Hand-over after the visit to the spare-parts warehouse

The customer wants a self-driving warehouse robot that runs under a standing rack, lifts it clear of the floor, carries it to a picking station and sets it down. Pickers now walk to the racks all day. With the sister sites they would take 100 robots a year.

- **Load:** 300 kg for rack and goods, with its centre up to 150 mm off the middle both ways. It must stay up when power fails.
- **Racks (existing):** flat steel underside 390 mm above the floor, 700 mm clear between the legs. The feet must come at least 15 mm off the floor, within 4 s.
- **Room:** at most 1,000 mm long, turning on the spot inside a 1,200 mm circle.
- **Mass:** the goods lift to the mezzanine takes 500 kg, so the robot may weigh 200 kg.
- **Travel:** 1 m/s loaded and 1.4 m/s empty, over 5% ramps and 5 mm floor joints. It must stop within 10 mm of the code labels on the floor.
- **Energy:** an 8 hour shift on one charge. The existing docks give 48 V and 20 A through two sprung contacts, 60 mm apart and 100 mm above the floor, which reach 40 mm out.
- **People:** they share the aisles. ISO 3691-4 applies, including its low, lying test piece. An emergency stop must be in reach on both sides, and no gap may trap fingers as the load rises or sinks.
- **Site:** indoors, dry, with carton dust. A stalled robot must be pushed clear by hand.
- **Cost:** works cost of at most 12,000 euros each, with no more than 10,000 euros of tooling in all.

# The design

The payload is 2.94 kN. I aim at 150 kg for the robot itself, so 450 kg moves when it is laden. Speeding up at 0.5 m/s² on the ramp takes 450 × 0.5 = 225 N, plus 221 N for the slope and about 88 N for rolling at 2%, together some 530 N.

**Turning in the aisle, gripping on the ramp**

The 1,200 mm circle settles the wheel layout. With one steered wheel in front and a fixed axle 330 mm behind the middle, the front bumper corner would sweep a radius of 819 mm. Two driven wheels at mid-length turn the body about its middle, and the bumper corners then sweep a circle about 1,030 mm across.

Four casters, at x = ±210 and y = ±330, carry the load. If the driven wheels were also rigid in the frame, a small dip would leave one without grip. A frame hinged across the middle would press the tyres harder under load, but the hinge would run through the space that the lift needs. So each wheel rides on a carriage on two upright 20 mm shafts, with two springs of 4.1 N/mm shortened from 160 to 98 mm. That is 2 × 254 N, plus about 100 N of carriage weight: 600 N on each tyre, whatever the payload. At a friction of 0.6 both tyres hold 720 N, and still 620 N at the low end of travel, where the springs give 80 N less per wheel. At a ramp's crest the wheel moves 330 × 0.05 / 2 = 8 mm, so ±10 mm is enough.

A 1.6 N m motor on a 16:1 reducer at 90% gives 23 N m. On a 160 mm wheel that is 288 N a side, 576 N in all against 530 N. At 3,000 rpm it runs 1.57 m/s. Motor and reducer lie on the wheel's axis with the reducer's nose inside the hub, which leaves 40 mm between the two motors.

Because the grip doesn't grow with the payload, the casters must swivel lightly. A single wide tread scrubs across its own width. I take casters with two 23 mm wheels that turn apart. I estimate 136 N m for the hardest laden turn, against 720 N × 0.25 m = 180 N m.

**Sixty millimetres of lift under an off-centre rack**

The lift raises 300 kg and about 28 kg of deck: 3.2 kN. One central screw would leave the tilting moment, 2.94 kN × 0.21 m = 620 N m, to the guides. Shared by four bushes 42 mm long, that is at least 3.7 kN at each bush end, and they would jam. A scissor starting at 10° needs 3.2 / tan 10° = 18 kN of thrust. Four screws at x = ±150, y = ±160 take an off-centre load as plain thrust. In the worst corner one screw bears 97% of the payload, 2.85 kN.

The screws are Tr20 × 4 in steel, with bronze nuts. Their lead angle of 4° holds the load without power; ball screws would depend on the motor's brake and the belt. Each turns in two opposed tapered bearings in an aluminium pedestal that stands on the base. Four motors kept in step electronically would cost three more motors, reducers and drives, so the cost aim picks one toothed belt round all four screws. The lift motor gives 1.27 × 10 × 0.9 × 0.96 = 11 N m. At 35% screw efficiency that lifts 6 kN, and 300 rpm gives 20 mm/s. Four 20 mm guide shafts take the side forces, and rubber rings 2 mm beyond each end of the stroke are the last stop.

The deck is 12 mm aluminium plate of 16 kg; steel of that thickness would weigh 47 kg. It covers the whole body, so a flat-bottomed rack sits on it squarely. Under it two milled beams rest on the lift columns. A folding bellows closes the gap, 62 mm high when down and 122 mm when raised, and keeps out fingers and dust.

**Seeing out between wheels and deck**

Two 270° scanners at opposite corners cover every side if they look along a slot round the body. I would like that slot low, but the wheel units stand in the way: the beams over the springs end at 195 mm, outboard of the slot's back wall. The slot therefore runs from 208 to 248 mm and is 70 mm deep, and the scanners look out above the 200 mm lying test piece. I can't leave it so. Below the slot there are only the safety edges at front and rear, 27 mm deep, while a laden stop from 1 m/s takes 1² / (2 × 1.6) = 0.31 m. So each end needs a safety scanner that looks out lower; its place, the sides while turning and the cost have to be worked out. The model that follows has neither these scanners nor the other work that I leave open below; all of it holds up the release.

**Making a hundred a year**

Moulded covers or a cast chassis would use up the tooling money. The frame is laser-cut steel, a 6 mm base with 5 mm bent bulkheads and caster bridges, welded together and painted. The outer walls are 1.5 mm sheet, cut flat and rolled round 45 mm corners. Nuts, pedestals and columns are turned; the lift plate and beams are milled. Motors, reducers, drive wheels, casters, bearings, scanners and electrical units are bought.

The battery is 48 V, 40 Ah. 80% of 51.2 V × 40 Ah is 1,638 Wh, against 134 W for all 24 V loads and 49 W for travel. Nickel-plated contact plates on the rear wall meet the dock, and stay dead until the charge unit senses the dock's voltage. Power passes an isolator, a breaker and two contactors. The brakes' supply runs through auxiliary contacts of both, so either contactor drops the brakes. Motor cables are 11 mm thick, and their first bend takes up the carriage travel.

Assembly starts with the welded frame. Then come the wheel units, built on the bench and slid in from the side, the casters, and the lift as one unit. Electrics, top plate, the two shell halves, light band and bellows follow, and the deck goes on last. Four long cross screws hold it to the columns. Their heads end in the side bars under the deck's edge, so it comes off at any height. A shell half comes off after its bumper and four screws, and bares one wheel unit; the rear half bares the battery too.

**Check against the brief**

- Payload 300 kg, 150 mm off centre: to be tested. On the worst screw 2.85 kN gives 15 MPa in the 15.5 mm core and 3.5 MPa on the nut's threads, where greased bronze bears about 10. But the rubber pad on that column bears it on about 640 mm², which is 4.5 MPa and high for rubber, so a harder one has to be chosen. One caster may see about 280 kg while braking, and 290 kg if the robot weighs 170 kg, since half of the extra 20 kg can fall on it. The rating is 300 kg; to be tested once the customer gives the height of the load's centre, with a stronger caster if it falls short.
- Holding without power: met by the 4° lead, under a friction angle of about 6° at 0.1 in the threads, with the lift motor's brake behind it should shaking make the threads creep. The deck can't be lowered by hand, even to free someone caught under the rack; a hand drive for the belt has to be worked out.
- Rack fit: met. Height is 355 mm under 390, and width over antenna and hatch lock is 616 mm in 700. Raised to 415 mm, the deck leaves 25 mm under the feet, less a little squeeze in the rubber. The stroke takes 3 s.
- Length 894 mm of 1,000, turning circle about 1,030 mm of 1,200: met.
- Mass: estimated at 152 kg, perhaps 170 kg once everything, with the low scanners, is weighed. Both are under 200 kg; to be weighed.
- Speed 1 m/s laden, 1.57 m/s empty, and the 5% ramp: met by calculation. At 170 kg own mass, holding 1 m/s up the ramp takes 470 × 9.81 × 0.07 = 323 N of the motors' 576 N. Speeding up there takes 558 N, which is close on a guessed mass, so a laden start on the ramp is to be tested.
- 5 mm joint: missed from standstill. A laden caster pair needs about 1.6 kN × tan 30° = 0.9 kN, more than the tyres hold. Rolling at 0.3 m/s or more should carry it over; to be tested. After a stop there, the computer backs the robot off by 300 mm and takes a run: the casters swing round first, and reaching 0.3 m/s then takes 0.3² / (2 × 0.5) = 0.09 m.
- Stopping within 10 mm: to be tested, with a floor camera reading the labels.
- 8 hours: missed by calculation if every 24 V load stays on; to be tested. The battery gives 1,638 / 183 = 9.0 h, and 1,638 / 195 = 8.4 h once the low scanners draw their 12 W; 36 Ah would then last only 7.6 h. The 5% over leaves 78 Wh for the lift and for losses in motors and drives, which the 49 W leaves out. At 80% efficiency these alone take 12 W × 8 h = 96 Wh, so thriftier 24 V loads or more room for cells must be found, and a shift's draw with the lift at work is to be tested. The bay is full at a case of 240 × 180 × 176 mm. That is 7.6 litres for 2,048 Wh, which is dense for such cells, so the supplier has to confirm the pack.
- Docks: met mechanically, with plates 60 mm apart at 100 mm height, 15 mm behind the bumper's face, where the contacts reach 40; missed electrically at the 48 V stated, since a 51.2 V pack takes about 57 V to fill. The customer has to say what voltage the docks reach. If they never exceed 48 V, the charge unit needs a step-up converter for 48 × 20 = 960 W, whose place, cooling and cost have to be worked out.
- ISO 3691-4 lying test piece: missed. It stays so until the low scanners are in. The rest of the standard is to be tested.
- Emergency stops: two on each side, but at 168 mm height one must stoop, and ISO 13850 advises 0.6 to 1.7 m. So reach isn't shown; stops by radio or at the stations have to be worked out. Finger gaps: met under the deck by the bellows, within which about 40 mm stays open where a finger needs 25; missed above it, where the 35 mm to the rack closes as the deck rises, so while the deck moves, the scanners must watch all round the rack and stop the lift when anyone comes near; the field's reach and the view past the rack's legs have to be worked out.
- Pushing by hand: a key switch at the rear opens the wheel brakes while its key is held turned, the isolator is on and the battery has some reserve. With a flat battery they would stay shut, so a socket under the switch takes a portable 24 V battery with a 4 A fuse in its lead, which the service staff keep with the key. Diodes part the two supplies. Swinging laden casters round may take 330 N, so two people besides the one at the key; to be tested. An empty emergency stop in reverse may briefly lift the front casters, so a softer stop has to be worked out.
- Carton dust: to be tested. The bellows cover the lift from above, but the base is open round wheels and casters.
- Cost: not costed. Parts and hours have to be added up against 12,000 euros, and jigs and other tooling against 10,000. The single lift motor, cut and bent sheet, and bought units serve it.

design.py (build123d, millimetres) builds the pieces and their assembly, and ends with product, the parts list, where each made piece names the folder of its shop programs. Its other words: bodies: what moves as one, the first standing still; joins: how the copies of a body hold; joints: a tree, each at 0 in the pose drawn; stops: copies that meet at the end of a range; couples: gears, screws, belts and cables; rolls: how it runs on the floor; springs: their two ends; cables: drawn only; order: each copy with the way it comes from, and how far; show: about six seconds of the product at work; along: threaded on before the wire is fixed; slings: cloth or cord fast to two bodies; carries: the load of its use; yearly: how many are made in a year; spec: the ratings, loads, sizes and flows of such a product; drives: what moves each axis; tools: tool points with their payload. Part 1 of 4:

FILE: design.py
"""Low lifting warehouse robot: four corner casters, two sprung drive wheels and a deck on four belted screws."""
import math
from functools import cache

from build123d import *


SIDES = (-1, 1)
UP, DOWN = (0, 0, 1), (0, 0, -1)
LEFT, RIGHT, FRONT, REAR = (-1, 0, 0), (1, 0, 0), (0, -1, 0), (0, 1, 0)
STANDING = (Align.CENTER, Align.CENTER, Align.MIN)
HANGING = (Align.CENTER, Align.CENTER, Align.MAX)


def four(x, y):
    return [(sx * x, sy * y) for sy in SIDES for sx in SIDES]


def polar(r, angle):
    return (r * math.cos(math.radians(angle)), r * math.sin(math.radians(angle)))


def ring_of(pcd, count, first=45):
    return [polar(pcd / 2, first + 360 * k / count) for k in range(count)]


def moved(points, x, y):
    return [(x + u, y + v) for u, v in points]


# Metric threads: pitch, clearance hole (ISO 273), cap head, button head, hexagon key, nut
PITCH = {3: 0.5, 4: 0.7, 5: 0.8, 6: 1.0, 8: 1.25, 10: 1.5, 12: 1.75}
CLEAR = {3: 3.4, 4: 4.5, 5: 5.5, 6: 6.6, 8: 9.0, 12: 13.0}
CAP_HEAD = {3: 5.5, 4: 7, 5: 8.5, 6: 10, 8: 13}
BUTTON_HEAD = {4: (7.6, 2.2), 5: (9.5, 2.75), 6: (10.5, 3.3), 8: (14, 4.4)}
HEX_KEY = {3: 2.5, 4: 3, 5: 4, 6: 5, 8: 6}
LOCK_NUT = {4: (7, 3.2, 5), 5: (8, 4.7, 6.2), 8: (13, 6.8, 9.2), 12: (18, 10.8, 14.4)}
WASHER = {5: (5.3, 10, 1), 12: (13, 24, 2.5)}
SUNK_HEAD, SUNK_HOLE = 2.24, 2.3  # diameters of an ISO 10642 head and of its countersink, in thread diameters
STANDOFF_HOLE = {3: 4.2, 4: 7.1}  # self-clinching standoffs
CLINCH_HOLE = 5.4  # self-clinching nut M4
PLATE_NUT_HOLE, PLATE_NUT = 10.5, (12.7, 5.5, 1.4)  # self-clinching nut M8: across, high, and its shank
LEAD_IN = 0.5
EDGE_BREAK = 0.3  # on cut edges that a hand meets
SETTING = {5: 6.6}  # wide holes, in which a piece is set true on a weldment before its screws are tightened
DOWEL_D, DOWEL_SEAT, DOWEL_DEPTH = 6, 5.98, 12
M5_DEPTH = 12  # blind threads in aluminium
TIGHT, PRESS, SLIP = 0.005, 0.02, 0.025  # on the radius: a k5 journal in its bearing, a pin in its plate, a spigot in its seat
B30202, CUP_W = (15, 35, 11.75), 10  # bore, outside, width; and the width of its cup
SEAT_30202 = B30202[1] - 2 * PRESS  # R7 for the cups in light alloy

# Outside
WIDTH, LENGTH, CORNER_R = 600, 840, 45
SKIRT_Z, LEDGE_TOP, BAND_Z, BAND_TOP, DECK_Z = 20, 208, 248, 278, 340
DECK_T, FACING_T = 12, 3
SKIN = 1.5  # cover sheet
SEAM = 0.2  # root gap of the band's butt weld on the right side
SHELL_GAP = 1  # the shell is two halves, which part in the scanners' corners
LEDGE_Z = LEDGE_TOP - SKIN
NECK_W, NECK_L, NECK_R, NECK_H = 460, 700, 110, 38.5  # back wall of the scanner slot
LEDGE_SCREWS = four(251, 232)
GREASE_HOLE, GREASE_NOTCH = 20, 24  # in the slot's back wall and in the spine walls, one for each lift nut
STOP_Y, STOP_Z, STOP_HEAD = 283, 168, 40
CUP_D, CUP_WALL, CUP_DEPTH = 58, 1.5, 17  # the head stands 5 proud, so a flat hand pushes it home; latched, its rim is still 2 proud
STOP_HOLE, STOP_HEIGHT, STOP_STROKE, STOP_TWIST = 22.3, 23.5, 3, 30  # IEC 60947-5-1 panel hole; a twist lets the head spring out
STOP_RIM, STOP_FLUTES, STOP_FLUTE_D = 10, 20, 3
LAMP_AHEAD, LAMP_BELOW, LAMP_D = 28, 19, 6  # its nut just clears the cup
HATCH_Y, HATCH_Z, HATCH_L, HATCH_H, HATCH_GAP = 178, 156, 96, 42, 1.2
LOCK_Y, LOCK_D = 148, 12
HINGE_Y, HINGE_DEPTH, HINGE_SLEEVE, HATCH_FLANGE, HATCH_PLAY, HATCH_OPEN = 212, 9, 6, 16, 0.8, 114
BOX_L, BOX_DEPTH, BOX_FLANGE = 120, 26, 16  # service box behind the hatch
SERVICE_Y = (170, 190)  # power button and Ethernet socket
KEEPER, KEEPER_LAP = (14, 20, 4), 5
CAM_L, CAM_W, CAM_T, CAM_SQUARE, CAM_PLAY = 17, 14, 2, 6, 0.5
BUMPER_L, BUMPER_H, BUMPER_DEPTH, BUMPER_Z = 520, 36, 27, 44
BUMPER_CAP, BUMPER_SEAM = 8, 0.8
RAIL_FOOT, RAIL_W, RAIL_H, RAIL_WALL, RAIL_L = 16, 22, 6, 2, 510
RAIL_SCREW_X, BUMPER_LEAD_X, BUMPER_LEAD_D, BUMPER_BOOT = 75, -125, 11, 5  # the hole passes the edge's plug
LUG, LUG_X, LUG_HOLE, LUG_SKIRT_HOLE = (20, 12, 28), 225, 5.5, 7  # lugs on the base, to which the skirts are screwed under the bumpers

# Rear and right walls
CHARGE_Z, CHARGE_BLOCK, CHARGE_X = 100, (150, 44, 14), 30
CONTACT, CONTACT_R, CONTACT_SUNK, CHARGE_SCREW_X, CHARGE_HOLE = (44, 30, 5), 5, 7, 65, 24  # the plates lie 2 below the block's face
CHARGE_POST_D, CHARGE_COLLAR, CHARGE_PLAY = 12, (16, 6), 0.1
PANEL_Z, ISOLATOR_X, RELEASE_X, SOCKET_X = 160, 160, -160, 220
RELEASE_SOCKET_AT = (155, 115)  # as seen from behind, under the key switch: a portable battery opens the brakes when the pack is flat
SWITCH_HOLE, SWITCH_SCREW, SOCKET_HOLE, SOCKET_SCREW = 42, 29, 24, 20
ANTENNA, ANTENNA_STUD, ANTENNA_AT = (44, 10), (12, 14), [(-140, PANEL_Z), (0, PANEL_Z)]  # outside the right and the rear wall

# Light band and bellows
LIGHT_Z, LIGHT_H, LIGHT_REACH, LIGHT_PLAY = 256, 15, 90, 0.6
LIGHT_T, LIGHT_SCREWS = 16, [(35, -42), (-42, 35)]  # from the centre of the corner's arc
LIGHT_BOARD_Z, LIGHT_BOARD_R, LIGHT_BOARD_BACK = 258, 27, 42
LIGHT_BOARD_SCREWS, PCB_T = [(4, -36), (-36, 4)], 1.6
LIGHT_PLUGS = {"a": ((-14, -LIGHT_BOARD_BACK), FRONT), "b": ((-LIGHT_BOARD_BACK, -14), LEFT)}
BAND_TOP_T, BAND_LAP, BAND_PLAY, BAND_OPENING_R = 2, 18, 0.8, 65
BAND_SCREWS = four(216, 130) + four(90, 336)
BELLOWS_W, BELLOWS_L, BELLOWS_CUT, FOLDS = 594, 834, 44, 6
FOLD_DEPTH, CREST, CLOTH_T, FOLD_WALL = 25, 3, 1, 10
CUFF_LOW, FRAME_W, FRAME_T = 65, 18, 2  # how far the lower cuff reaches in, and the frame that clamps it
FRAME_X, FRAME_Y = BELLOWS_W / 2 - CUFF_LOW + FRAME_W / 2, BELLOWS_L / 2 - CUFF_LOW + FRAME_W / 2
FRAME_SCREWS = four(FRAME_X, 95) + four(FRAME_X, 285) + four(160, FRAME_Y) + [(0, s * FRAME_Y) for s in SIDES]
BAR_W, BAR_H, STRIP_W, STRIP_T = 12, 20, 16, 2  # the upper cuff stands under the deck's edge, screwed between bars and strips
BAR_X, BAR_Y = (size / 2 - FOLD_DEPTH - CLOTH_T - BAR_W / 2 for size in (BELLOWS_W, BELLOWS_L))
SIDE_BAR_L, SIDE_BAR_SCREWS, SIDE_STRIP_SCREWS = 700, (-335, -130, 130, 335), (-300, -100, 100, 300)
END_BAR_L, END_BAR_SCREWS, END_STRIP_SCREWS = 460, (-210, 0, 210), (-180, -60, 60, 180)
KEY_HOLE = 15  # under the side strips: the four cross screws end in these holes, and the deck lifts off at any height

# Frame
BASE_Z, BASE_T, BASE_GAP, WALL_T = 20, 6, 3, 5
FLOOR = BASE_Z + BASE_T
BULKHEAD_Y, BULKHEAD_FLANGE, SPINE_X = 205, 40, 190  # the spine walls shut the wheels off from the lift
BULKHEAD_FOOT, BULKHEAD_HEAD, EAR_FROM, EAR_TO = 290, 222, 236, 266  # half widths
MOTOR_ARCH = (112, 108, 10)  # a wheel's motor slides in from the side through it
FLOOR_OPENING, FLOOR_PLAY = (200, 300, 10), 1  # under the wheel motors and their plugs
COVER_LUG, COVER_LUG_Y, COVER_SCREW_X, COVER_SCREW_Y = (220, 30, 3), 147, (-80, 0, 80), 140  # its cover lies sunk in the base
GROMMET_D, GROMMETS_AT = 30, [(s * x, z) for x, z in ((60, 60), (228, 165)) for s in SIDES]
TOP_T, TOP_W, TOP_L, TOP_R = 10, 450, 690, 105
TOP_Z = BAND_Z - TOP_T
SPINE_H = TOP_Z - FLOOR - 1  # the top plate rests on the bulkheads alone
TOP_SCREW_X, TOP_SCREW_Y = (-195, -120, 120, 195), 230
LIFTING_EYES = four(190, 268)  # M10 threads for DIN 580 eye bolts, to hoist the robot with its deck off
MOTOR_WINDOW, MOTOR_WINDOW_Y, COLUMN_HOLE = (84, 244, 10), 77, 64
BELT_WINDOW, BELT_WINDOW_Y = (160, 134, 10), 132  # over the belt's tensioners and the lift drive's screws
WINDOW, TRIM_T, TRIM_LIP = (46, 64, 10), 1.5, 3  # cable windows and their edge trim
WINDOWS_AT = four(101, 285) + [(s * 80, -112) for s in SIDES]
HOOP, HOOPS_AT, HOOP_SCREWS = (40, 40, 10), four(92, 212), [(-30, 0), (30, 0)]  # cable hoops: inside width and height, and depth
WHEEL_CUT_X, WHEEL_CUT_L = 196, 144  # open to the side

# Casters: all four stand under the frame, so it has no free way to pitch. On a twisted floor three bear it, and with the payload 150 off centre
# both ways one takes up to 265 kg, or 280 kg while the robot brakes. Each has two narrow wheels that turn apart, so that it swivels lightly when laden
CASTER_X, CASTER_Y, CASTER_H, CASTER_TRAIL = 210, 330, 105, 30
CASTER_D, CASTER_TREAD, CASTER_GAP, CASTER_PLAY, CASTER_SPACER_D = 75, 23, 4, 0.5, 14
CASTER_PLATE, CASTER_HOLES, CASTER_CUT = (100, 80, 4), four(40, 30), 146
CASTER_W = 2 * CASTER_TREAD + CASTER_GAP
BRIDGE_W, BRIDGE_L = 158, 185
BRIDGE_TOP = CASTER_H + WALL_T

# Drive wheels: each rides on a carriage that slides on two upright shafts. Two soft springs and its own weight press it down with 600 N, 80 N more or less
# at the ends of its travel, whatever the load, the twist of the floor or its own torque. Laden, the tyres slide before a caster pair lifts
TRACK, WHEEL_D, WHEEL_W, WHEEL_RATIO, WHEEL_TRAVEL = 500, 160, 50, 16, 10  # the ends of a 5% ramp take 8 of the travel
AXLE_Z = WHEEL_D / 2
HUB_D, HUB_RECESS_D, HUB_WEB, HUB_BORE = 140, 124, (10, 20), 25  # the web's faces, from the middle of the wheel
CARRIAGE_X, CARRIAGE_T, CARRIAGE_BOSS_R, CARRIAGE_Z, CARRIAGE_WAIST = 208, 12, 52, (54, 84), 32
SLIDE_X, SLIDE_Y, SLIDE_D, SLIDE_SEAT, SLIDE_THREAD = 248, 112, 20, 20.02, 20  # shafts 20 h6 in the wheel's own plane
FOOT_W, FOOT_L, FOOT_H, FOOT_SUNK, FOOT_SCREW_X, FOOT_SCREW_Y = 46, 70, 14, 6, 15, 38
WHEEL_BUFFER = (32, 20.4, 5)
BALL_BUSH_D, BALL_BUSH_L, BALL_BUSH_PLAY, BALL_BUSH_SINK = 32, 80, 0.06, (9, 5.1)  # LMK20LUU, with the guide bushes' flange and counterbored holes
BALL_BUSH_Z = FLOOR + FOOT_H + WHEEL_BUFFER[2] + WHEEL_TRAVEL
EYE_W, EYE_T, EYE_R = 48, 11, 6
SPRING_BEAM_Z, SPRING_BEAM, SPRING_BEAM_SUNK = 175, (40, 268, 20), 9
SPRING_SEAT_D, SPRING_SEAT_T, SPRING_PILOT, SPRING_SEAT_BORE = 46, 3, 34, 20.2
SPRING_D, SPRING_WIRE, SPRING_COILS, SPRING_FREE = 44, 4, 10, 160
# Wheel-hub reducer of size 64: mounting flange, housing, motor adapter, and an output flange to ISO 9409-1-40-4-M6
REDUCER_FLANGE, REDUCER_PILOT, REDUCER_NOSE, REDUCER_SCREWS = (100, 8), 70, 50, ring_of(86, 4)
MOTOR_FACE, ADAPTER_L, OUTPUT_D, OUTPUT_FACE, WHEEL_SCREWS = 46, 20, 50, 54, ring_of(40, 4)
# Servo flanges 80 and 60: size, pilot, hole circle, screw, shaft, shaft length, and the lengths of stator, brake and encoder
WHEEL_MOTOR, LIFT_MOTOR, MOTOR_FLANGE = (80, 70, 90, 5, 19, 35, 85, 35, 22), (60, 50, 70, 4, 14, 30, 82, 32, 21), 8
MOTOR_KEY = {14: (5, 2.3), 19: (6, 2.8)}  # DIN 6885, by shaft

# Lift: four screws bear the deck, and one belt keeps them in step
STROKE, LEAD, LIFT_RATIO, SCREW_X, SCREW_Y = 60, 4, 10, 150, 160
OVERRUN = 2  # from each end of the stroke to its buffer
PLATE_Z, PLATE_T, PLATE_SIZE, PLATE_GROMMETS = 136, 8, (370, 394, 10), [(s * 70, -110) for s in SIDES]
PLATE_TOP = PLATE_Z + PLATE_T
PEDESTAL_D, PEDESTAL_SPIGOT, PEDESTAL_LIP, PEDESTAL_RELIEF, PEDESTAL_SCREWS = 60, (41, 9), (30, 11), 38, ring_of(50, 4)
UPPER_CUP_Z = PLATE_Z + PEDESTAL_SPIGOT[1] - CUP_W  # two 30202 stand back to back on the lip, and a lock nut takes up their play
LOWER_CUP_Z = UPPER_CUP_Z - PEDESTAL_LIP[1]
BELT_PITCH, BELT_W, BELT_BACK, BELT_CORD, PULLEY_TEETH, GROOVE = 8, 20, 2.2, 0.686, 22, (5.2, 3.6)  # HTD 8M, ISO 13050
PULLEY_R = PULLEY_TEETH * BELT_PITCH / math.tau - BELT_CORD
PULLEY_Z, PULLEY_W, PULLEY_FLANGE, PULLEY_HUB_D, PULLEY_KEY = 150, 28, (60, 1.5), 24, (5, 2.3)  # DIN 6885 key 5 x 5: width and depth in the hub
KEY_L, KEY_SUNK, KEY_SEAT = 18, 3, PULLEY_KEY[0] - PRESS  # a P9 seat
DRIVING_AT, DRIVING_BORE, DRIVING_L, PULLEY_WASHER = (0, SCREW_Y), 14, 31, (22, 3)
ROLLER_X, ROLLER_Y, ROLLER_D, ROLLER_W, ROLLER_HUB, ROLLER_THROW = 52, 93, 54, 26, (30, 43), 4  # the belt is 1760 long with the eccentrics half way
ROLLER_HEX = (24, 8)  # across and high, for a socket from above
MOTOR_PLATE_Z, MOTOR_PLATE, MOTOR_PLATE_HOLE = 180, (114, 74, 8), 30
MOTOR_PLATE_TOP = MOTOR_PLATE_Z + PLATE_T
UPRIGHT_D, UPRIGHT_BORE, SPIGOT_D, SPIGOT_L, UPRIGHTS = 20, 10, 14, 3, four(45, 25)
SPIGOT_SEAT = SPIGOT_L + LEAD_IN
PLANET_PILOT, PLANET_SCREWS, PLANET_SHAFT = 40, ring_of(52, 4), 35  # right-angle planetary reducer of size 60
PLANET_AXIS, PLANET_FACE = 82.5, 55.5  # from its flange to the motor's axis, and from its shaft to the motor's face
SCREW_D, SCREW_ROOT, NUT_BORE, COLLAR_D, COLLAR_L, SCREW_RUNOUT = 20, 15.5, 16, 25, 4, 8  # Tr20 x 4, ISO 2904
SCREW_END, SCREW_TAP = 21, 14  # M12 for the lock nut, M6 for the stop washer
DRIP_D, DRIP_H, DRIP_FLOOR, DRIP_WALL = 66, 12, 3, 2
SCREW_Z = PULLEY_Z + PULLEY_W + DRIP_FLOOR
LIFT_BUFFER, TOP_BUFFER, STOP_WASHER_T = (52, 25.4, 5), (26, 15.8, 4), 3
NUT_D, NUT_L, NUT_FLANGE_D, NUT_FLANGE, NUT_SCREWS = 32, 34, 58, 10, ring_of(46, 4)
NUT_MOUTH = 21  # both ends are countersunk past the thread's root, so that it runs out blunt
NUT_Z = SCREW_Z + LIFT_BUFFER[2] + OVERRUN
SCREW_TOP = NUT_Z + NUT_L + STROKE + OVERRUN + TOP_BUFFER[2]
COLUMN_Z, COLUMN_D, COLUMN_FLANGE, COLUMN_BORES, NIPPLE_Z = NUT_Z + NUT_FLANGE, 36, 8, ((28, 97), (25, 103)), 229  # with the deck down the nipples look into the scanner slot
COLUMN_PIN, COLUMN_PAD, COLUMN_SOCKET, CROSS_HOLE = (20, 31), (36, 20.4, 3), 21, 8  # pad and play let a nut run square to its screw
BEAM_L, BEAM_W, BEAM_H = 630, 40, 30
BEAM_Z, CROSS_Z = DECK_Z - BEAM_H, DECK_Z - BAR_H / 2
CROSS_AF, CROSS_HEAD, CROSS_THREAD = 10, 98, 22
DECK_SCREW_Y, DECK_DOWEL_Y = (-305, -220, -100, 100, 220, 305), (-250, 250)
DOWEL_SLOT_L, DOWEL_SLOT_DEPTH = 9, 9  # a beam's front dowel places it; the rear one stands in a slot of the deck and only squares it
GUIDE_Y, GUIDE_D, GUIDE_L, GUIDE_END_D, GUIDE_SUNK, GUIDE_THREAD = 280, 20, 170, 18, 22, 20  # the guides take side forces only
GUIDE_Z = BEAM_Z + GUIDE_SUNK - GUIDE_L
BUSH_D, BUSH_L, BUSH_FLANGE, BUSH_SCREWS, BUSH_PLAY = 32, 42, (42, 8), ring_of(43, 4), 0.2
SENSOR_Z, SENSOR_GAP, SENSOR_L = (GUIDE_Z, GUIDE_Z + STROKE), 2, 30  # they see the tip of the rear right guide at both ends of the stroke
SENSOR_SLOT = (16, 12.4)  # to set their switching points
BRACKET_Y, BRACKET_T, BRACKET_W, BRACKET_FOOT, BRACKET_H, BRACKET_SCREWS = 310, 2, 40, 24, 88, [(-15, -12), (-15, 12)]

# Scanners, in the front right and rear left corners
SCANNER_X, SCANNER_Y, SCANNER_SIZE, SCANNER_R, SCANNER_GAP = 240, -360, 80, 12, 3.5
SCANNER_Z, SCANNER_H, SCANNER_BODY, SCANNER_HOLES = 150, 95, 66, four(28, 28)
SHELF_X, SHELF_REACH, SHELF_TOP, SHELF_SCREWS = (135, 205), 55, 185, [(146, 172), (178, 172)]  # their plates, screwed to the bulkheads

# Electrics
BATTERY, BATTERY_Y, BATTERY_FOOT, BATTERY_SCREWS = (240, 180, 176), 304, 18, [(s * 90, 100) for s in SIDES]
BATTERY_PEG, BATTERY_PEGS, PEG_HOLE = (10, 14), [(s * 90, 100) for s in SIDES], 11  # it slides in until its pegs are through the bulkhead
BATTERY_PLUG_Z = BATTERY[2] + 11
DIN_Z, DIN_L, DIN_SCREWS = 140, 264, (-100, 0, 100)  # rail 35 x 7.5, EN 60715
CAMERA_AT, CAMERA_POSTS, CAMERA_HOLE, POST_L = (0, -370), four(35, 20), 50, 35
SPEAKER_AT, SPEAKER_SCREWS, SPEAKER_HOLES = (-85, -370), four(25, 25), [(0, 0)] + ring_of(28, 6, 0)
EAR_T = 3  # mounting ears of the bought units
DRIVE, DRIVE_AT, DRIVE_SCREWS = (76, 130, 36), [(-155, 0, 0), (155, 0, 0), (0, 275, 90)], four(43, 45)
COMPUTER, COMPUTER_AT, COMPUTER_SCREWS = (140, 90, 44), (0, -270), four(50, 50)
ROUTER, ROUTER_AT, ROUTER_SCREWS = (40, 80, 60), (80, 0), four(25, 28)
WALL_UNIT, WALL_UNIT_AT, WALL_UNIT_SCREWS = (70, 70, 45), (170, 165), four(15, 40)  # charge unit and brake chopper, one on each bulkhead
BOARD, BOARD_AT, BOARD_SCREWS, BOARD_POST = (84, 112), (0, -130), four(37, 51), 8
FUSE_PLUGS = {**{use: ((x, -BOARD[1] / 2), FRONT) for use, x in (("in", -24), ("computer", -9), ("safety", 3), ("router", 15), ("drives", 27))},
              "rear lamps": ((-16, BOARD[1] / 2), REAR), "front lamps": ((-BOARD[0] / 2, 26), LEFT), "lamp control": ((20, BOARD[1] / 2), REAR),
              "brakes": ((BOARD[0] / 2, 4), RIGHT)}
EARTH_AT = [(120, -250), (165, -236)]  # bonding screws on the base and on the top plate
RING_T, RING_L, RING_BARREL = 1, 18, 7  # ring terminals M5

# Sockets of the bought units: place on the case and direction
PLUG_L, PLUG_D, MOTOR_PLUG_D = 10, 10, 17  # the motor plugs are M17, 20 A
TOP, BOTTOM = (0, 1, 0), (0, -1, 0)
SOCKETS = {
    "Battery": {"out": ((40, -2, BATTERY_PLUG_Z), RIGHT), "data": ((40, -32, BATTERY_PLUG_Z), RIGHT),
                "aux": ((-40, -2, BATTERY_PLUG_Z), LEFT), "wake": ((-40, -32, BATTERY_PLUG_Z), LEFT)},
    "Breaker": {"in": ((0, 45, 42.5), TOP), "out": ((4, -45, 52.5), BOTTOM), "aux": ((0, -45, 22.5), BOTTOM)},
    "Contactor": {"top": ((0, 45, 52.5), TOP), "tap": ((0, 45, 22.5), TOP), "bottom": ((0, -45, 52.5), BOTTOM), "coil": ((0, 20, 80), UP),
                  "aux in": ((9, -20, 80), UP), "aux out": ((-9, -20, 80), UP)},
    "Precharge relay": {"in": ((0, 45, 22.5), TOP), "out": ((0, -45, 32.5), BOTTOM), "coil": ((0, 0, 60), UP)},
    "Power block": {
        "in": ((-4, -45, 52.5), BOTTOM), "precharge": ((0, -45, 75), BOTTOM), "chopper": ((0, 45, 22.5), TOP),
        "left": ((0, 45, 42.5), TOP), "right": ((0, 45, 62.5), TOP), "lift": ((0, 45, 82.5), TOP)},
    "Converter": {"in": ((0, -45, 22.5), BOTTOM), "out": ((0, 45, 62.5), TOP)},
    "Safety controller": {
        "supply": ((-10, 45, 42.5), TOP), "torque": ((10, 45, 42.5), TOP), "scan 2": ((-10, 45, 67.5), TOP), "net": ((10, 45, 67.5), TOP),
        "stops a": ((-10, 45, 92.5), TOP), "scan 1": ((10, 45, 92.5), TOP), "coil 1": ((10, 30, 110), UP), "coil 2": ((10, 15, 110), UP),
        "precharge": ((10, 0, 110), UP), "stops b": ((10, -15, 110), UP), "reset": ((-10, 30, 110), UP), "edge 2": ((-10, 15, 110), UP),
        "edge 1": ((-10, -15, 110), UP), "speed 1": ((-10, -45, 42.5), BOTTOM), "speed 2": ((10, -45, 42.5), BOTTOM)},
    "Servo drive": {
        "supply": ((-27, -65, 26), FRONT), "motor": ((-9, -65, 26), FRONT), "encoder": ((9, -65, 26), FRONT), "logic a": ((27, -65, 26), FRONT),
        "logic b": ((27, -65, 10), FRONT), "limit 1": ((9, -65, 10), FRONT), "limit 2": ((-9, -65, 10), FRONT),
        "can a": ((-27, 65, 10), REAR), "can b": ((-27, 65, 26), REAR), "torque a": ((-9, 65, 10), REAR), "torque b": ((-9, 65, 26), REAR),
        "brake a": ((9, 65, 10), REAR), "brake b": ((9, 65, 26), REAR), "release a": ((27, 65, 10), REAR), "release b": ((27, 65, 26), REAR)},
    "Computer": {
        "supply": ((-70, 20, 32), LEFT), "can": ((-70, 5, 32), LEFT), "lamps": ((-70, -10, 32), LEFT), "safety": ((-70, -25, 17), LEFT), "speaker": ((-70, -5, 12), LEFT),
        "net": ((70, 20, 32), RIGHT), "camera": ((70, -25, 17), RIGHT), "scan 1": ((70, -5, 17), RIGHT)},
    "Router": {
        "supply": ((-9, -40, 45), FRONT), "net": ((9, -40, 45), FRONT),
        "aerial 1": ((9, 40, 15), REAR), "aerial 2": ((-9, 40, 15), REAR), "scan 2": ((-9, 40, 32), REAR), "service": ((9, 40, 32), REAR)},
    "Charge unit": {
        "battery": ((-22, 0, 45), UP), "cord": ((-22, -22, 45), UP), "dock a": ((22, -22, 45), UP), "dock b": ((5, -22, 45), UP),
        "can a": ((-22, 22, 45), UP), "can b": ((-5, 22, 45), UP)},
    "Brake chopper": {"bus": ((-22, 20, 45), UP)},
    "Scanner": {"safety": ((-40, -14, 25), LEFT), "net": ((-40, 14, 45), LEFT)},
    "Camera": {"net": ((25, 0, 29), RIGHT)},
    "Speaker": {"in": ((0, 0, 29), UP)},
    "Stop contacts": {"a": ((0, 12, -36), DOWN), "b": ((0, -2, -36), DOWN), "plus": ((0, -20, -12), BOTTOM), "minus": ((0, -20, -26), BOTTOM)},
    "Isolator": {"in": ((10, 7, -35), DOWN), "out": ((-10, 7, -35), DOWN), "charge": ((0, -11, -35), DOWN),
                 "aux in": ((-12, -7, -35), DOWN), "aux out": ((12, -7, -35), DOWN)},
    "Brake release": {"in": ((-8, 8, -35), DOWN), "out": ((8, 8, -35), DOWN), "a": ((8, -8, -35), DOWN), "b": ((-8, -8, -35), DOWN),
                      "portable": ((0, 0, -35), DOWN)},
    "Wheel brake": {"motor": ((0, 43, 100), TOP)},
    "Wheel encoder": {"signal": ((-7, 43, 131), TOP), "speed": ((7, 43, 131), TOP)},
    "Lift brake": {"motor": ((-9, 40, 91), DOWN)},
    "Lift encoder": {"signal": ((9, 40, 117), DOWN)},
}


# Features that many pieces share; each works in the BuildPart that calls it

def level(z):
    return Plane.XY.offset(z)


def face(origin, normal, x_dir=None):
    return Plane(origin=origin, x_dir=x_dir or ((0, 1, 0) if abs(normal[0]) > 0.9 else (1, 0, 0)), z_dir=normal)


def holes(plane, points, d, depth):
    with Locations(plane), Locations(*points):
        Cylinder(d / 2, depth, align=HANGING, mode=Mode.SUBTRACT)


def tapped(plane, points, d, depth):
    """Blind threads, drilled three pitches deeper."""
    holes(plane, points, d, depth)
    holes(plane, points, d - PITCH[d], depth + 3 * PITCH[d])


def lead_ins(plane, points, d, size=LEAD_IN):
    with Locations(plane), Locations(*points):
        Cone(d / 2, d / 2 + size, size, align=HANGING, mode=Mode.SUBTRACT)


def seats(plane, points, d, depth):
    holes(plane, points, d, depth)
    lead_ins(plane, points, d)


def countersunk(plane, points, d, depth):
    holes(plane, points, CLEAR[d], depth)
    lead_ins(plane, points, CLEAR[d], (SUNK_HOLE * d - CLEAR[d]) / 2)


def cut_edges(part, inset=0):
    """The edges of a strip that is rolled round the plan, on its face that lies so far inside."""
    plan = rounded(WIDTH - 2 * inset, LENGTH - 2 * inset, CORNER_R - inset).wire()
    edges = [e for f in part.faces() if all(plan.distance_to((v.X, v.Y, 0)) < SKIN / 2 for v in f.vertices()) for e in f.edges()]
    return ShapeList(e for e in edges if edges.count(e) == 1)


def stand(d, z0, z1, at=(0, 0), mode=Mode.ADD):
    with Locations((*at, z0)):
        Cylinder(d / 2, z1 - z0, align=STANDING, mode=mode)


def plug_d(use):
    return MOTOR_PLUG_D if use == "motor" else PLUG_D


def plugs(unit):
    for use, (point, way) in SOCKETS[unit].items():
        with Locations(face(point, way)):
            Cylinder(plug_d(use) / 2, PLUG_L, align=STANDING)


def rounded(w, l, r, z=0, at=(0, 0)):
    with BuildSketch(level(z)) as sketch:
        with Locations(at):
            RectangleRounded(w, l, r)
    return sketch.sketch


def bent_section(plane, points, t):
    """Section of sheet along its middle line, bent at an inside radius of one thickness."""
    with BuildSketch(plane) as sketch:
        with BuildLine():
            FilletPolyline(*points, radius=1.5 * t)
        trace(line_width=t)
    return sketch.sketch


def half_section(points):
    """(radius, z) corners of a round piece."""
    with BuildSketch(Plane.XZ) as sketch:
        Polygon(*points, align=None)
    return sketch.sketch


def hexagon(across, z=0):
    with BuildSketch(level(z)) as sketch:
        RegularPolygon(across / 2, 6, major_radius=False)
    return sketch.sketch


def octagon(inset, z, extra=0):
    """Plan of the bellows, so far inside their crests."""
    x, y, cut = BELLOWS_W / 2 - inset, BELLOWS_L / 2 - inset, BELLOWS_CUT - inset * (2 - math.sqrt(2)) + extra
    with BuildSketch(level(z)) as sketch:
        Polygon((x, y - cut), (x - cut, y), (cut - x, y), (-x, y - cut), (-x, cut - y), (cut - x, -y), (x - cut, -y), (x, cut - y), align=None)
    return sketch.sketch


def keyway(bore, key, z0, z1, mode=Mode.SUBTRACT, spare=0):
    with Locations((0, 0, z0)):
        Box(bore / 2 + key[1] - spare, key[0], z1 - z0, align=(Align.MIN, Align.CENTER, Align.MIN), mode=mode)


def wall_plane(normal):
    """Outer face of the skirt, with its origin on the floor and y up."""
    nx, ny, _ = normal
    return face((nx * WIDTH / 2, ny * LENGTH / 2, 0), normal, (-ny, nx, 0))


def rolled(w, l, r, z0, z1):
    """A strip rolled round the plan."""
    with BuildPart() as part:
        with BuildSketch(level(z0)):
            RectangleRounded(w, l, r)
            RectangleRounded(w - 2 * SKIN, l - 2 * SKIN, r - SKIN, mode=Mode.SUBTRACT)
        extrude(amount=z1 - z0)
    return part.part


def keep_half(s):
    """Leaves the front and left (-1) or the rear and right (1) of the shell, with seams on the scanners' diagonals."""
    x, y, far, shift = NECK_W / 2 - NECK_R, NECK_R - NECK_L / 2, LENGTH / 2, SHELL_GAP / 2 / math.sqrt(2)
    beyond = [(x + far, y - far), (LENGTH, LENGTH), (-x - far, far - y), (-x, -y), (x, y)]
    with BuildSketch() as sketch:
        Polygon(*[(s * (shift - u), s * (shift - v)) for u, v in beyond], align=None)
    extrude(sketch.sketch, BAND_Z, dir=UP, mode=Mode.SUBTRACT)


@cache
def flat_ring(outer, inner, t):
    with BuildPart() as part:
        stand(outer, 0, t)
        holes(level(t), [(0, 0)], inner, t)
    return part.part


def stub(r, z0, z1):
    """Corners of a journal from its chamfered end z0 to its shoulder z1."""
    return [(0, z0), (r - LEAD_IN, z0), (r, z0 + math.copysign(LEAD_IN, z1 - z0)), (r, z1)]


def mouth(r, z0, z1):
    """Corners of a seat from its chamfered mouth z0 to its floor z1."""
    return [(r + LEAD_IN, z0), (r, z0 + math.copysign(LEAD_IN, z1 - z0)), (r, z1)]


def threaded_end(shoulder, length):
    """Corners of an M12 end with its relief, from the shoulder to the tip."""
    z = lambda run: shoulder + math.copysign(run, length)
    return [(4.7, shoulder), (4.7, z(3)), (6, z(4.3)), (6, z(abs(length) - 1.3)), (4.7, shoulder + length), (0, shoulder + length)]


def sleeve_section(outer, inner, length, c=0.3):
    a, b = inner / 2, outer / 2
    return [(a, c), (a + c, 0), (b - c, 0), (b, c), (b, length - c), (b - c, length), (a + c, length), (a, length - c)]


@cache
def turned(*section):
    with BuildPart() as part:
        revolve(half_section(section), Axis.Z)
    return part.part


def at(point, normal=UP, x_dir=None):
    return face(point, normal, x_dir).location


def spun(x, y, z, angle):
    return Location((x, y, z), (0, 0, angle))


CORNERS = [spun(*polar_at, 0, angle) for polar_at, angle in zip(four(WIDTH / 2 - CORNER_R, LENGTH / 2 - CORNER_R), (180, 270, 90, 0))]
SCANNERS = [spun(SCANNER_X, SCANNER_Y, 0, -45), spun(-SCANNER_X, -SCANNER_Y, 0, 135)]


def in_plan(places, points):
    return [tuple((place * Pos(*p)).position)[:2] for place in places for p in points]


# Frame

UNDERSIDE = face((0, 0, 0), DOWN)
FEET = [spun(x, y, FLOOR, 180 * (y < 0)) for x, y in sorted(four(SLIDE_X, SLIDE_Y))]
FOOT_SCREWS, FOOT_DOWEL = [(s * FOOT_SCREW_X, FOOT_SCREW_Y) for s in SIDES], [(0, FOOT_SCREW_Y)]
BASE_DOWELS = in_plan(FEET, FOOT_DOWEL)
SCREW_AXES, GUIDES = four(SCREW_X, SCREW_Y), four(SCREW_X, GUIDE_Y)
PEDESTAL_HOLES = [p for axis in SCREW_AXES for p in moved(PEDESTAL_SCREWS, *axis)]
BASE_THREADS = {4: moved(SPEAKER_SCREWS, *SPEAKER_AT), 5: moved(CAMERA_POSTS, *CAMERA_AT) + EARTH_AT[:1],
                6: moved(BATTERY_SCREWS, 0, BATTERY_Y) + in_plan(FEET, FOOT_SCREWS)}


@cache
def make_base_plate(as_cut=False):
    with BuildPart() as part:
        with BuildSketch():
            RectangleRounded(WIDTH - 2 * BASE_GAP, LENGTH - 2 * BASE_GAP, CORNER_R - BASE_GAP)
            with Locations(*[(s * WIDTH / 2, 0) for s in SIDES]):
                RectangleRounded(WIDTH - 2 * WHEEL_CUT_X, WHEEL_CUT_L, 8, mode=Mode.SUBTRACT)
            RectangleRounded(*FLOOR_OPENING, mode=Mode.SUBTRACT)
        extrude(amount=BASE_T)
        top = level(BASE_T)
        holes(top, four(CASTER_X, CASTER_Y), CASTER_CUT, BASE_T)
        holes(top, [CAMERA_AT], CAMERA_HOLE, BASE_T)
        if not as_cut:
            chamfer(part.edges().filter_by(Plane.XY), EDGE_BREAK)
        holes(top, moved(SPEAKER_HOLES, *SPEAKER_AT), 7, BASE_T)
        holes(top, BASE_DOWELS, DOWEL_SEAT, BASE_T)
        countersunk(UNDERSIDE, PEDESTAL_HOLES, 5, BASE_T)
        for d, points in BASE_THREADS.items():
            holes(top, points, d, BASE_T)
    return part.part


COVER_LUG_HOLES = [(x, COVER_SCREW_Y - COVER_LUG_Y) for x in COVER_SCREW_X]
COVER_SCREWS = [(x, s * COVER_SCREW_Y) for s in SIDES for x in COVER_SCREW_X]


@cache
def make_cover_lug():
    """Welded over each end of the floor's opening, then tapped."""
    with BuildPart() as part:
        extrude(rounded(*COVER_LUG), WALL_T)
        holes(level(WALL_T), COVER_LUG_HOLES, 4, WALL_T)
    return part.part


@cache
def make_floor_cover():
    w, l, r = FLOOR_OPENING
    with BuildPart() as part:
        extrude(rounded(w - 2 * FLOOR_PLAY, l - 2 * FLOOR_PLAY, r - FLOOR_PLAY), SKIN)
        holes(level(SKIN), COVER_SCREWS, CLEAR[4], SKIN)
    return part.part


LUG_FACE = face((0, 0, BUMPER_Z - FLOOR), FRONT)


@cache
def make_shell_lug():
    with BuildPart() as part:
        Box(*LUG, align=(Align.CENTER, Align.MIN, Align.MIN))
        holes(LUG_FACE, [(0, 0)], 4, LUG[1])
    return part.part


BULKHEAD_TOP_HOLES = [(x, TOP_SCREW_Y - BULKHEAD_Y) for x in TOP_SCREW_X]
BULKHEAD_EAR_HOLES = [(x, y - BULKHEAD_Y) for x, y in LEDGE_SCREWS if y > 0]
BULKHEAD_FACE = face((0, 0, 0), FRONT)
BULKHEAD_THREADS = {4: moved(WALL_UNIT_SCREWS, WALL_UNIT_AT[0], WALL_UNIT_AT[1] - FLOOR), 6: [(-x, z - FLOOR) for x, z in SHELF_SCREWS]}
BULKHEAD_RAIL_HOLES = [(x, DIN_Z - FLOOR) for x in DIN_SCREWS]


def bulkhead():
    """Cross wall: its middle flange carries the top plate, its two ears the shell."""
    top, ear, m = TOP_Z - FLOOR, LEDGE_Z - FLOOR, WALL_T / 2
    with BuildPart() as part:
        with BuildSketch(BULKHEAD_FACE):
            Rectangle(2 * BULKHEAD_FOOT, BRIDGE_TOP - FLOOR, align=(Align.CENTER, Align.MIN))
            Rectangle(2 * EAR_TO, ear - 4 * WALL_T, align=(Align.CENTER, Align.MIN))
        extrude(amount=-WALL_T)
        extrude(bent_section(Plane.YZ, [(m, 0), (m, top - m), (BULKHEAD_FLANGE, top - m)], WALL_T), BULKHEAD_HEAD, both=True)
        for s in SIDES:
            ear_plane = Plane.YZ.offset(s * (EAR_FROM + EAR_TO) / 2)
            extrude(bent_section(ear_plane, [(m, 0), (m, ear - m), (BULKHEAD_FLANGE, ear - m)], WALL_T), (EAR_TO - EAR_FROM) / 2, both=True)
        holes(BULKHEAD_FACE, moved(GROMMETS_AT, 0, -FLOOR), GROMMET_D, WALL_T)
        for d, points in BULKHEAD_THREADS.items():
            holes(BULKHEAD_FACE, points, d, WALL_T)
        holes(level(top), BULKHEAD_TOP_HOLES, 5, WALL_T)
        holes(level(ear), BULKHEAD_EAR_HOLES, 5, WALL_T)
    return part.part


@cache
def make_front_bulkhead():
    with BuildPart() as part:
        add(bulkhead())
        holes(BULKHEAD_FACE, BULKHEAD_RAIL_HOLES, 5, WALL_T)
    return part.part


@cache
def make_rear_bulkhead():
    with BuildPart() as part:
        add(bulkhead())
        holes(BULKHEAD_FACE, BATTERY_PEGS, PEG_HOLE, WALL_T)
    return part.part


@cache
def make_spine_wall():
    w, h, r = MOTOR_ARCH
    with BuildPart() as part:
        with BuildSketch():
            Rectangle(2 * BULKHEAD_Y, SPINE_H, align=(Align.CENTER, Align.MIN))
            RectangleRounded(w, 2 * h, r, mode=Mode.SUBTRACT)
            with Locations(*[(s * SCREW_Y, SPINE_H) for s in SIDES]):
                SlotCenterToCenter(2 * (FLOOR + SPINE_H - NIPPLE_Z), GREASE_NOTCH, rotation=90, mode=Mode.SUBTRACT)
        extrude(amount=WALL_T)
    return part.part


@cache
def make_caster_bridge():
    x, top = (BRIDGE_W - WALL_T) / 2, BRIDGE_TOP - FLOOR
    with BuildPart() as part:
        root = face((0, CASTER_Y - BULKHEAD_Y - WALL_T, 0), FRONT)
        extrude(bent_section(root, [(-x, 0), (-x, top - WALL_T / 2), (x, top - WALL_T / 2), (x, 0)], WALL_T), BRIDGE_L, dir=FRONT)
        holes(level(top), CASTER_HOLES, CLEAR[8], WALL_T)
    return part.part


TOP_SCREWS = [(x, s * TOP_SCREW_Y) for s in SIDES for x in TOP_SCREW_X]
DRIVE_PLACES = [spun(x, y, BAND_Z, angle) for x, y, angle in DRIVE_AT]
BRACKET = at((SCREW_X, BRACKET_Y, TOP_Z), DOWN, FRONT)
UNIT_SCREWS = in_plan(DRIVE_PLACES, DRIVE_SCREWS) + moved(COMPUTER_SCREWS, *COMPUTER_AT) + moved(ROUTER_SCREWS, *ROUTER_AT)
HOOP_FEET = [p for hoop in HOOPS_AT for p in moved(HOOP_SCREWS, *hoop)]
BUSH_HOLES = [p for guide in GUIDES for p in moved(BUSH_SCREWS, *guide)]
TOP_THREADS = {3: moved(BOARD_SCREWS, *BOARD_AT), 4: BAND_SCREWS + UNIT_SCREWS + HOOP_FEET + in_plan([BRACKET], BRACKET_SCREWS),
               5: BUSH_HOLES + EARTH_AT[1:], 10: LIFTING_EYES}


@cache
def make_top_plate():
    """Carries the guide bushes and the light band, and is the heat sink of the servo drives."""
    with BuildPart() as part:
        with BuildSketch():
            RectangleRounded(TOP_W, TOP_L, TOP_R)
            with Locations((0, MOTOR_WINDOW_Y)):
                RectangleRounded(*MOTOR_WINDOW, mode=Mode.SUBTRACT)
            with Locations((0, BELT_WINDOW_Y)):
                RectangleRounded(*BELT_WINDOW, mode=Mode.SUBTRACT)
            with Locations(*WINDOWS_AT):
                RectangleRounded(*WINDOW, mode=Mode.SUBTRACT)
        extrude(amount=TOP_T)
        holes(level(TOP_T), SCREW_AXES, COLUMN_HOLE, TOP_T)
        seats(level(TOP_T), GUIDES, BUSH_D, TOP_T)
        holes(level(TOP_T), TOP_SCREWS, SETTING[5], TOP_T)
        for d, points in TOP_THREADS.items():
            holes(level(TOP_T), points, d, TOP_T)
    return part.part


# Wheel carriages

@cache
def make_carriage():
    """Takes the reducer in its middle, and has an eye welded to each arm."""
    reach, (low, high) = SLIDE_Y + EYE_W / 2, CARRIAGE_Z
    half = [(0, -CARRIAGE_WAIST), (reach - EYE_W, low - AXLE_Z), (reach, low - AXLE_Z), (reach, high - AXLE_Z), (reach - EYE_W / 2, high - AXLE_Z), (0, CARRIAGE_WAIST)]
    with BuildPart() as part:
        with BuildSketch() as outline:
            Polygon(*half, *[(-y, z) for y, z in half[-2:0:-1]], align=None)
            Circle(CARRIAGE_BOSS_R)
            fillet(outline.vertices(), 3)
        extrude(amount=CARRIAGE_T)
        seats(level(CARRIAGE_T), [(0, 0)], REDUCER_PILOT, CARRIAGE_T)
        lead_ins(UNDERSIDE, [(0, 0)], REDUCER_PILOT)
        holes(level(CARRIAGE_T), REDUCER_SCREWS, CLEAR[6], CARRIAGE_T)
    return part.part


EYE_Z, EYE_ROOT = BALL_BUSH_Z + BUSH_FLANGE[1], CARRIAGE_X + CARRIAGE_T - SLIDE_X


@cache
def make_carriage_eye():
    """Holds a ball bush by its lower face and a spring on the other. Both eyes of a carriage are faced and bored in one setting, after welding."""
    with BuildPart() as part:
        with BuildSketch() as outline:
            with Locations((EYE_ROOT, 0)):
                Rectangle(EYE_W / 2 - EYE_ROOT, EYE_W, align=(Align.MIN, Align.CENTER))
            fillet(outline.vertices().group_by(Axis.X)[-1], EYE_R)
        extrude(amount=EYE_T)
        seats(level(EYE_T), [(0, 0)], BALL_BUSH_D, EYE_T)
        holes(level(EYE_T), BUSH_SCREWS, 5, EYE_T)
    return part.part


SLIDE_Z = FLOOR + FOOT_H - FOOT_SUNK
SLIDE_L = SPRING_BEAM_Z + SPRING_BEAM_SUNK - SLIDE_Z
SLIDE_SEATS = [(0, s * SLIDE_Y) for s in SIDES]


@cache
def make_slide_shaft():
    with BuildPart() as part:
        revolve(half_section(stub(SLIDE_D / 2, 0, SLIDE_L / 2)[:3] + stub(SLIDE_D / 2, SLIDE_L, SLIDE_L / 2)[2::-1]), Axis.Z)
        for end in (UNDERSIDE, level(SLIDE_L)):
            tapped(end, [(0, 0)], 8, SLIDE_THREAD)
    return part.part


@cache
def make_slide_foot():
    with BuildPart() as part:
        extrude(rounded(FOOT_W, FOOT_L, 4, at=(0, (FOOT_L - FOOT_W) / 2)), FOOT_H)
        top = level(FOOT_H)
        seats(top, [(0, 0)], SLIDE_SEAT, FOOT_SUNK)
        countersunk(UNDERSIDE, [(0, 0)], 8, FOOT_H)
        holes(top, FOOT_SCREWS, CLEAR[6], FOOT_H)
        holes(top, FOOT_DOWEL, DOWEL_D, FOOT_H)
    return part.part


@cache
def make_spring_beam():
    """Keeps the two shafts parallel, and bears the springs."""
    with BuildPart() as part:
        Box(*SPRING_BEAM, align=STANDING)
        seats(UNDERSIDE, SLIDE_SEATS, SLIDE_SEAT, SPRING_BEAM_SUNK)
        countersunk(level(SPRING_BEAM[2]), SLIDE_SEATS, 8, SPRING_BEAM[2])
    return part.part


UPPER_BUFFER_Z = BALL_BUSH_Z + BALL_BUSH_L + WHEEL_TRAVEL
SPRING_SEAT_L = SPRING_BEAM_Z - UPPER_BUFFER_Z - WHEEL_BUFFER[2]
SPRING_SEAT = [(SPRING_SEAT_BORE / 2, SPRING_SEAT_L), *stub(SPRING_PILOT / 2, SPRING_SEAT_L, SPRING_SEAT_T)[1:], (SPRING_SEAT_D / 2, SPRING_SEAT_T),
               (SPRING_SEAT_D / 2, 0), *mouth(SPRING_SEAT_BORE / 2, 0, SPRING_SEAT_L)[:2]]
SPRING_Z = EYE_Z + EYE_T
SPRING_L = SPRING_BEAM_Z - SPRING_SEAT_T - SPRING_Z


def make_spring_seat():
    """Centres the spring's upper end, and carries the buffer that ends the wheel's way up."""
    return turned(*SPRING_SEAT)


def make_wheel_spring():
    return flat_ring(SPRING_D, SPRING_D - 2 * SPRING_WIRE, SPRING_L)


def make_wheel_buffer():
    return flat_ring(*WHEEL_BUFFER)

# Lift

PEDESTAL_H = PLATE_Z - FLOOR
PEDESTAL_L = PEDESTAL_H + PEDESTAL_SPIGOT[1]
PEDESTAL_OUTSIDE = [*stub(PEDESTAL_SPIGOT[0] / 2 - SLIP, PEDESTAL_L, PEDESTAL_H)[1:], (PEDESTAL_D / 2, PEDESTAL_H), (PEDESTAL_D / 2, 0)]
PEDESTAL_LOWER = [*mouth(PEDESTAL_RELIEF / 2, 0, LOWER_CUP_Z - CUP_W - FLOOR), *mouth(SEAT_30202 / 2, LOWER_CUP_Z - CUP_W - FLOOR, LOWER_CUP_Z - FLOOR),
                  (PEDESTAL_LIP[0] / 2, LOWER_CUP_Z - FLOOR)]
PEDESTAL_UPPER = [*mouth(SEAT_30202 / 2, PEDESTAL_L, UPPER_CUP_Z - FLOOR), (PEDESTAL_LIP[0] / 2, UPPER_CUP_Z - FLOOR)]


@cache
def make_pedestal():
    """Holds the two bearings of a screw, and takes its load straight to the base."""
    with BuildPart() as part:
        revolve(half_section(PEDESTAL_OUTSIDE + PEDESTAL_LOWER + PEDESTAL_UPPER[::-1]), Axis.Z)
        for end in (UNDERSIDE, level(PEDESTAL_H)):
            tapped(end, PEDESTAL_SCREWS, 5, M5_DEPTH)
    return part.part


UPRIGHTS_AT = moved(UPRIGHTS, *DRIVING_AT)
ROLLER_AXES = [(s * ROLLER_X, ROLLER_Y) for s in SIDES]
ROLLER_SCREWS = [(s * (ROLLER_X + ROLLER_THROW), ROLLER_Y) for s in SIDES]


@cache
def make_lift_plate():
    """Ties the pedestals against the belt's pull, and is the floor of the lift's bay."""
    with BuildPart() as part:
        extrude(rounded(*PLATE_SIZE), PLATE_T)
        top = level(PLATE_T)
        seats(top, SCREW_AXES, PEDESTAL_SPIGOT[0], PLATE_T)
        holes(top, PEDESTAL_HOLES, CLEAR[5], PLATE_T)
        seats(top, UPRIGHTS_AT, SPIGOT_D, SPIGOT_SEAT)
        holes(top, UPRIGHTS_AT + ROLLER_SCREWS, PLATE_NUT_HOLE, PLATE_T)
        holes(top, [DRIVING_AT], CLEAR[12], PLATE_T)
        holes(top, PLATE_GROMMETS, GROMMET_D, PLATE_T)
    return part.part


@cache
def make_motor_plate():
    with BuildPart() as part:
        extrude(rounded(*MOTOR_PLATE), PLATE_T)
        seats(level(PLATE_T), [(0, 0)], PLANET_PILOT, SPIGOT_SEAT)
        holes(level(PLATE_T), [(0, 0)], MOTOR_PLATE_HOLE, PLATE_T)
        seats(UNDERSIDE, UPRIGHTS, SPIGOT_D, SPIGOT_SEAT)
        holes(UNDERSIDE, UPRIGHTS, CLEAR[8], PLATE_T)
        countersunk(UNDERSIDE, PLANET_SCREWS, 5, PLATE_T)
    return part.part


UPRIGHT_L, SPIGOT_R = MOTOR_PLATE_Z - PLATE_TOP, SPIGOT_D / 2 - SLIP
UPRIGHT_END = [(UPRIGHT_BORE / 2, -SPIGOT_L), (SPIGOT_R - LEAD_IN, -SPIGOT_L), (SPIGOT_R, LEAD_IN - SPIGOT_L), (SPIGOT_R, 0), (UPRIGHT_D / 2, 0)]
UPRIGHT_SECTION = UPRIGHT_END + [(r, UPRIGHT_L - z) for r, z in UPRIGHT_END[::-1]]


def make_upright():
    return turned(*UPRIGHT_SECTION)


def make_pulley_washer():
    return flat_ring(PULLEY_WASHER[0], CLEAR[5], PULLEY_WASHER[1])


DRIP_BORE = B30202[0] + 0.1
DRIP_SECTION = [(DRIP_D / 2, 0), (DRIP_D / 2, DRIP_H), (DRIP_D / 2 - DRIP_WALL, DRIP_H), (DRIP_D / 2 - DRIP_WALL, DRIP_FLOOR), *mouth(DRIP_BORE / 2, DRIP_FLOOR, 0)]


def make_drip_cup():
    """Turns with the screw, and keeps spent grease and bronze dust off belt and bearings."""
    return turned(*DRIP_SECTION)


# The screw's origin is the underside of its collar
JOURNAL_R, SLIDING_R = B30202[0] / 2 + TIGHT, B30202[0] / 2 - TIGHT  # k5 for pulley and upper cone, g6 for the cone that the lock nut sets
JOURNAL_L, SCREW_FOOT, SCREW_NECK = SCREW_Z - UPPER_CUP_Z, SCREW_Z - LOWER_CUP_Z + B30202[2] - 1, SCREW_TOP - SCREW_Z
THREAD_FROM, THREAD_TO, THREAD_CHAMFER = COLLAR_L + SCREW_RUNOUT, SCREW_NECK - TOP_BUFFER[2], (SCREW_D - SCREW_ROOT) / 2
KEY_Z = -DRIP_FLOOR - PULLEY_W / 2
SCREW_SECTION = [
    *threaded_end(-SCREW_FOOT, -SCREW_END)[::-1], *stub(SLIDING_R, -SCREW_FOOT, -JOURNAL_L - 1)[1:], (JOURNAL_R, -JOURNAL_L), (JOURNAL_R, 0),
    (COLLAR_D / 2, 0), (COLLAR_D / 2, COLLAR_L), (SCREW_ROOT / 2, COLLAR_L), (SCREW_ROOT / 2, THREAD_FROM), (SCREW_D / 2, THREAD_FROM),
    (SCREW_D / 2, THREAD_TO - THREAD_CHAMFER), *stub(SCREW_ROOT / 2, SCREW_NECK, THREAD_TO)[::-1]]
NUT_R, NUT_SINK = NUT_D / 2 - SLIP, (NUT_MOUTH - NUT_BORE) / 2
NUT_SECTION = [(NUT_MOUTH / 2, 0), (NUT_FLANGE_D / 2 - LEAD_IN, 0), (NUT_FLANGE_D / 2, LEAD_IN), (NUT_FLANGE_D / 2, NUT_FLANGE), (NUT_R, NUT_FLANGE),
               (NUT_R, NUT_L - 1), (NUT_R - 1, NUT_L), (NUT_MOUTH / 2, NUT_L), (NUT_BORE / 2, NUT_L - NUT_SINK), (NUT_BORE / 2, NUT_SINK)]


def thread_turn(r0, r1, width0, width1, z):
    """One turn of a right-hand trapezoidal groove, which starts on +x at height z."""
    with BuildPart() as part:
        with BuildLine() as path:
            Helix(LEAD, LEAD, r0, center=(0, 0, z))
        sweep(half_section([(r0, z - width0 / 2), (r1, z - width1 / 2), (r1, z + width1 / 2), (r0, z + width0 / 2)]), path.line, is_frenet=True)
    return part.part


FLANK = 2 * math.tan(math.radians(15))
SCREW_TIP, NUT_TIP, NUT_ROOT = 1.4, 1.4, 20.5  # widths of the two threading tools, and the nut's major diameter


@cache
def make_lift_screw():
    with BuildPart() as part:
        revolve(half_section(SCREW_SECTION), Axis.Z)
        depth = (SCREW_D - SCREW_ROOT) / 2 + 0.2
        groove = thread_turn(SCREW_ROOT / 2 + 0.02, SCREW_ROOT / 2 + 0.02 + depth, SCREW_TIP, SCREW_TIP + FLANK * depth, NUT_Z - SCREW_Z + LEAD / 2)
        for k in range(int((THREAD_TO - NUT_Z + SCREW_Z) / LEAD) + 1):
            add(groove.moved(Pos(0, 0, k * LEAD)), mode=Mode.SUBTRACT)
        with BuildSketch(face((B30202[0] / 2 - KEY_SUNK, 0, KEY_Z), RIGHT, UP)):
            SlotOverall(KEY_L, KEY_SEAT)
        extrude(amount=KEY_SUNK + 1, mode=Mode.SUBTRACT)
        tapped(level(SCREW_NECK), [(0, 0)], 6, SCREW_TAP)
    return part.part


@cache
def make_lift_nut():
    with BuildPart() as part:
        revolve(half_section(NUT_SECTION), Axis.Z)
        depth = (NUT_ROOT - NUT_BORE) / 2 + 0.2
        groove = thread_turn(NUT_ROOT / 2 - depth, NUT_ROOT / 2, NUT_TIP + FLANK * depth, NUT_TIP, 0)
        for k in range(-1, int(NUT_L / LEAD) + 1):
            add(groove.moved(Pos(0, 0, k * LEAD)), mode=Mode.SUBTRACT)
        holes(level(NUT_FLANGE), NUT_SCREWS, 5, NUT_FLANGE)
    return part.part


def make_lift_buffer():
    return flat_ring(*LIFT_BUFFER)


def make_top_buffer():
    return flat_ring(*TOP_BUFFER)


def make_stop_washer():
    return flat_ring(TOP_BUFFER[0], CLEAR[6], STOP_WASHER_T)


COLUMN_H = BEAM_Z - COLUMN_PAD[2] - COLUMN_Z
COLUMN_L, COLUMN_SEAT = COLUMN_H + COLUMN_PIN[1], NUT_L - NUT_FLANGE + LEAD_IN
COLUMN_OUTSIDE = [*stub(COLUMN_PIN[0] / 2, COLUMN_L, COLUMN_H), (COLUMN_D / 2, COLUMN_H), (COLUMN_D / 2, COLUMN_FLANGE), (NUT_FLANGE_D / 2, COLUMN_FLANGE), (NUT_FLANGE_D / 2, 0)]
(WIDE_BORE, WIDE_DEPTH), (END_BORE, END_DEPTH) = COLUMN_BORES
COLUMN_INSIDE = [*mouth(NUT_D / 2, 0, COLUMN_SEAT), (WIDE_BORE / 2, COLUMN_SEAT), (WIDE_BORE / 2, WIDE_DEPTH), (END_BORE / 2, WIDE_DEPTH), (END_BORE / 2, END_DEPTH), (0, END_DEPTH)]
NIPPLE_FACE, CROSS_FACE = face((COLUMN_D / 2, 0, NIPPLE_Z - COLUMN_Z), RIGHT), face((COLUMN_PIN[0] / 2, 0, CROSS_Z - COLUMN_Z), RIGHT)


@cache
def make_column():
    """Covers the screw and holds its grease (lithium EP2), which the stop washer presses into the nut as the deck rises."""
    with BuildPart() as part:
        revolve(half_section(COLUMN_OUTSIDE + COLUMN_INSIDE), Axis.Z)
        holes(level(COLUMN_FLANGE), NUT_SCREWS, CLEAR[5], COLUMN_FLANGE)
        holes(NIPPLE_FACE, [(0, 0)], 6, COLUMN_D / 2)
        holes(CROSS_FACE, [(0, 0)], CROSS_HOLE, COLUMN_PIN[0])
    return part.part


def make_column_pad():
    return flat_ring(*COLUMN_PAD)


BEAM_SOCKETS, BEAM_GUIDES, BEAM_SCREWS, BEAM_DOWELS = ([(0, y) for y in places] for places in ((-SCREW_Y, SCREW_Y), (-GUIDE_Y, GUIDE_Y), DECK_SCREW_Y, DECK_DOWEL_Y))
BEAM_SIDE, CROSS_SCREWS = face((BEAM_W / 2, 0, CROSS_Z - BEAM_Z), RIGHT), [(s * SCREW_Y, 0) for s in SIDES]
GUIDE_SEAT = GUIDE_END_D - 2 * PRESS
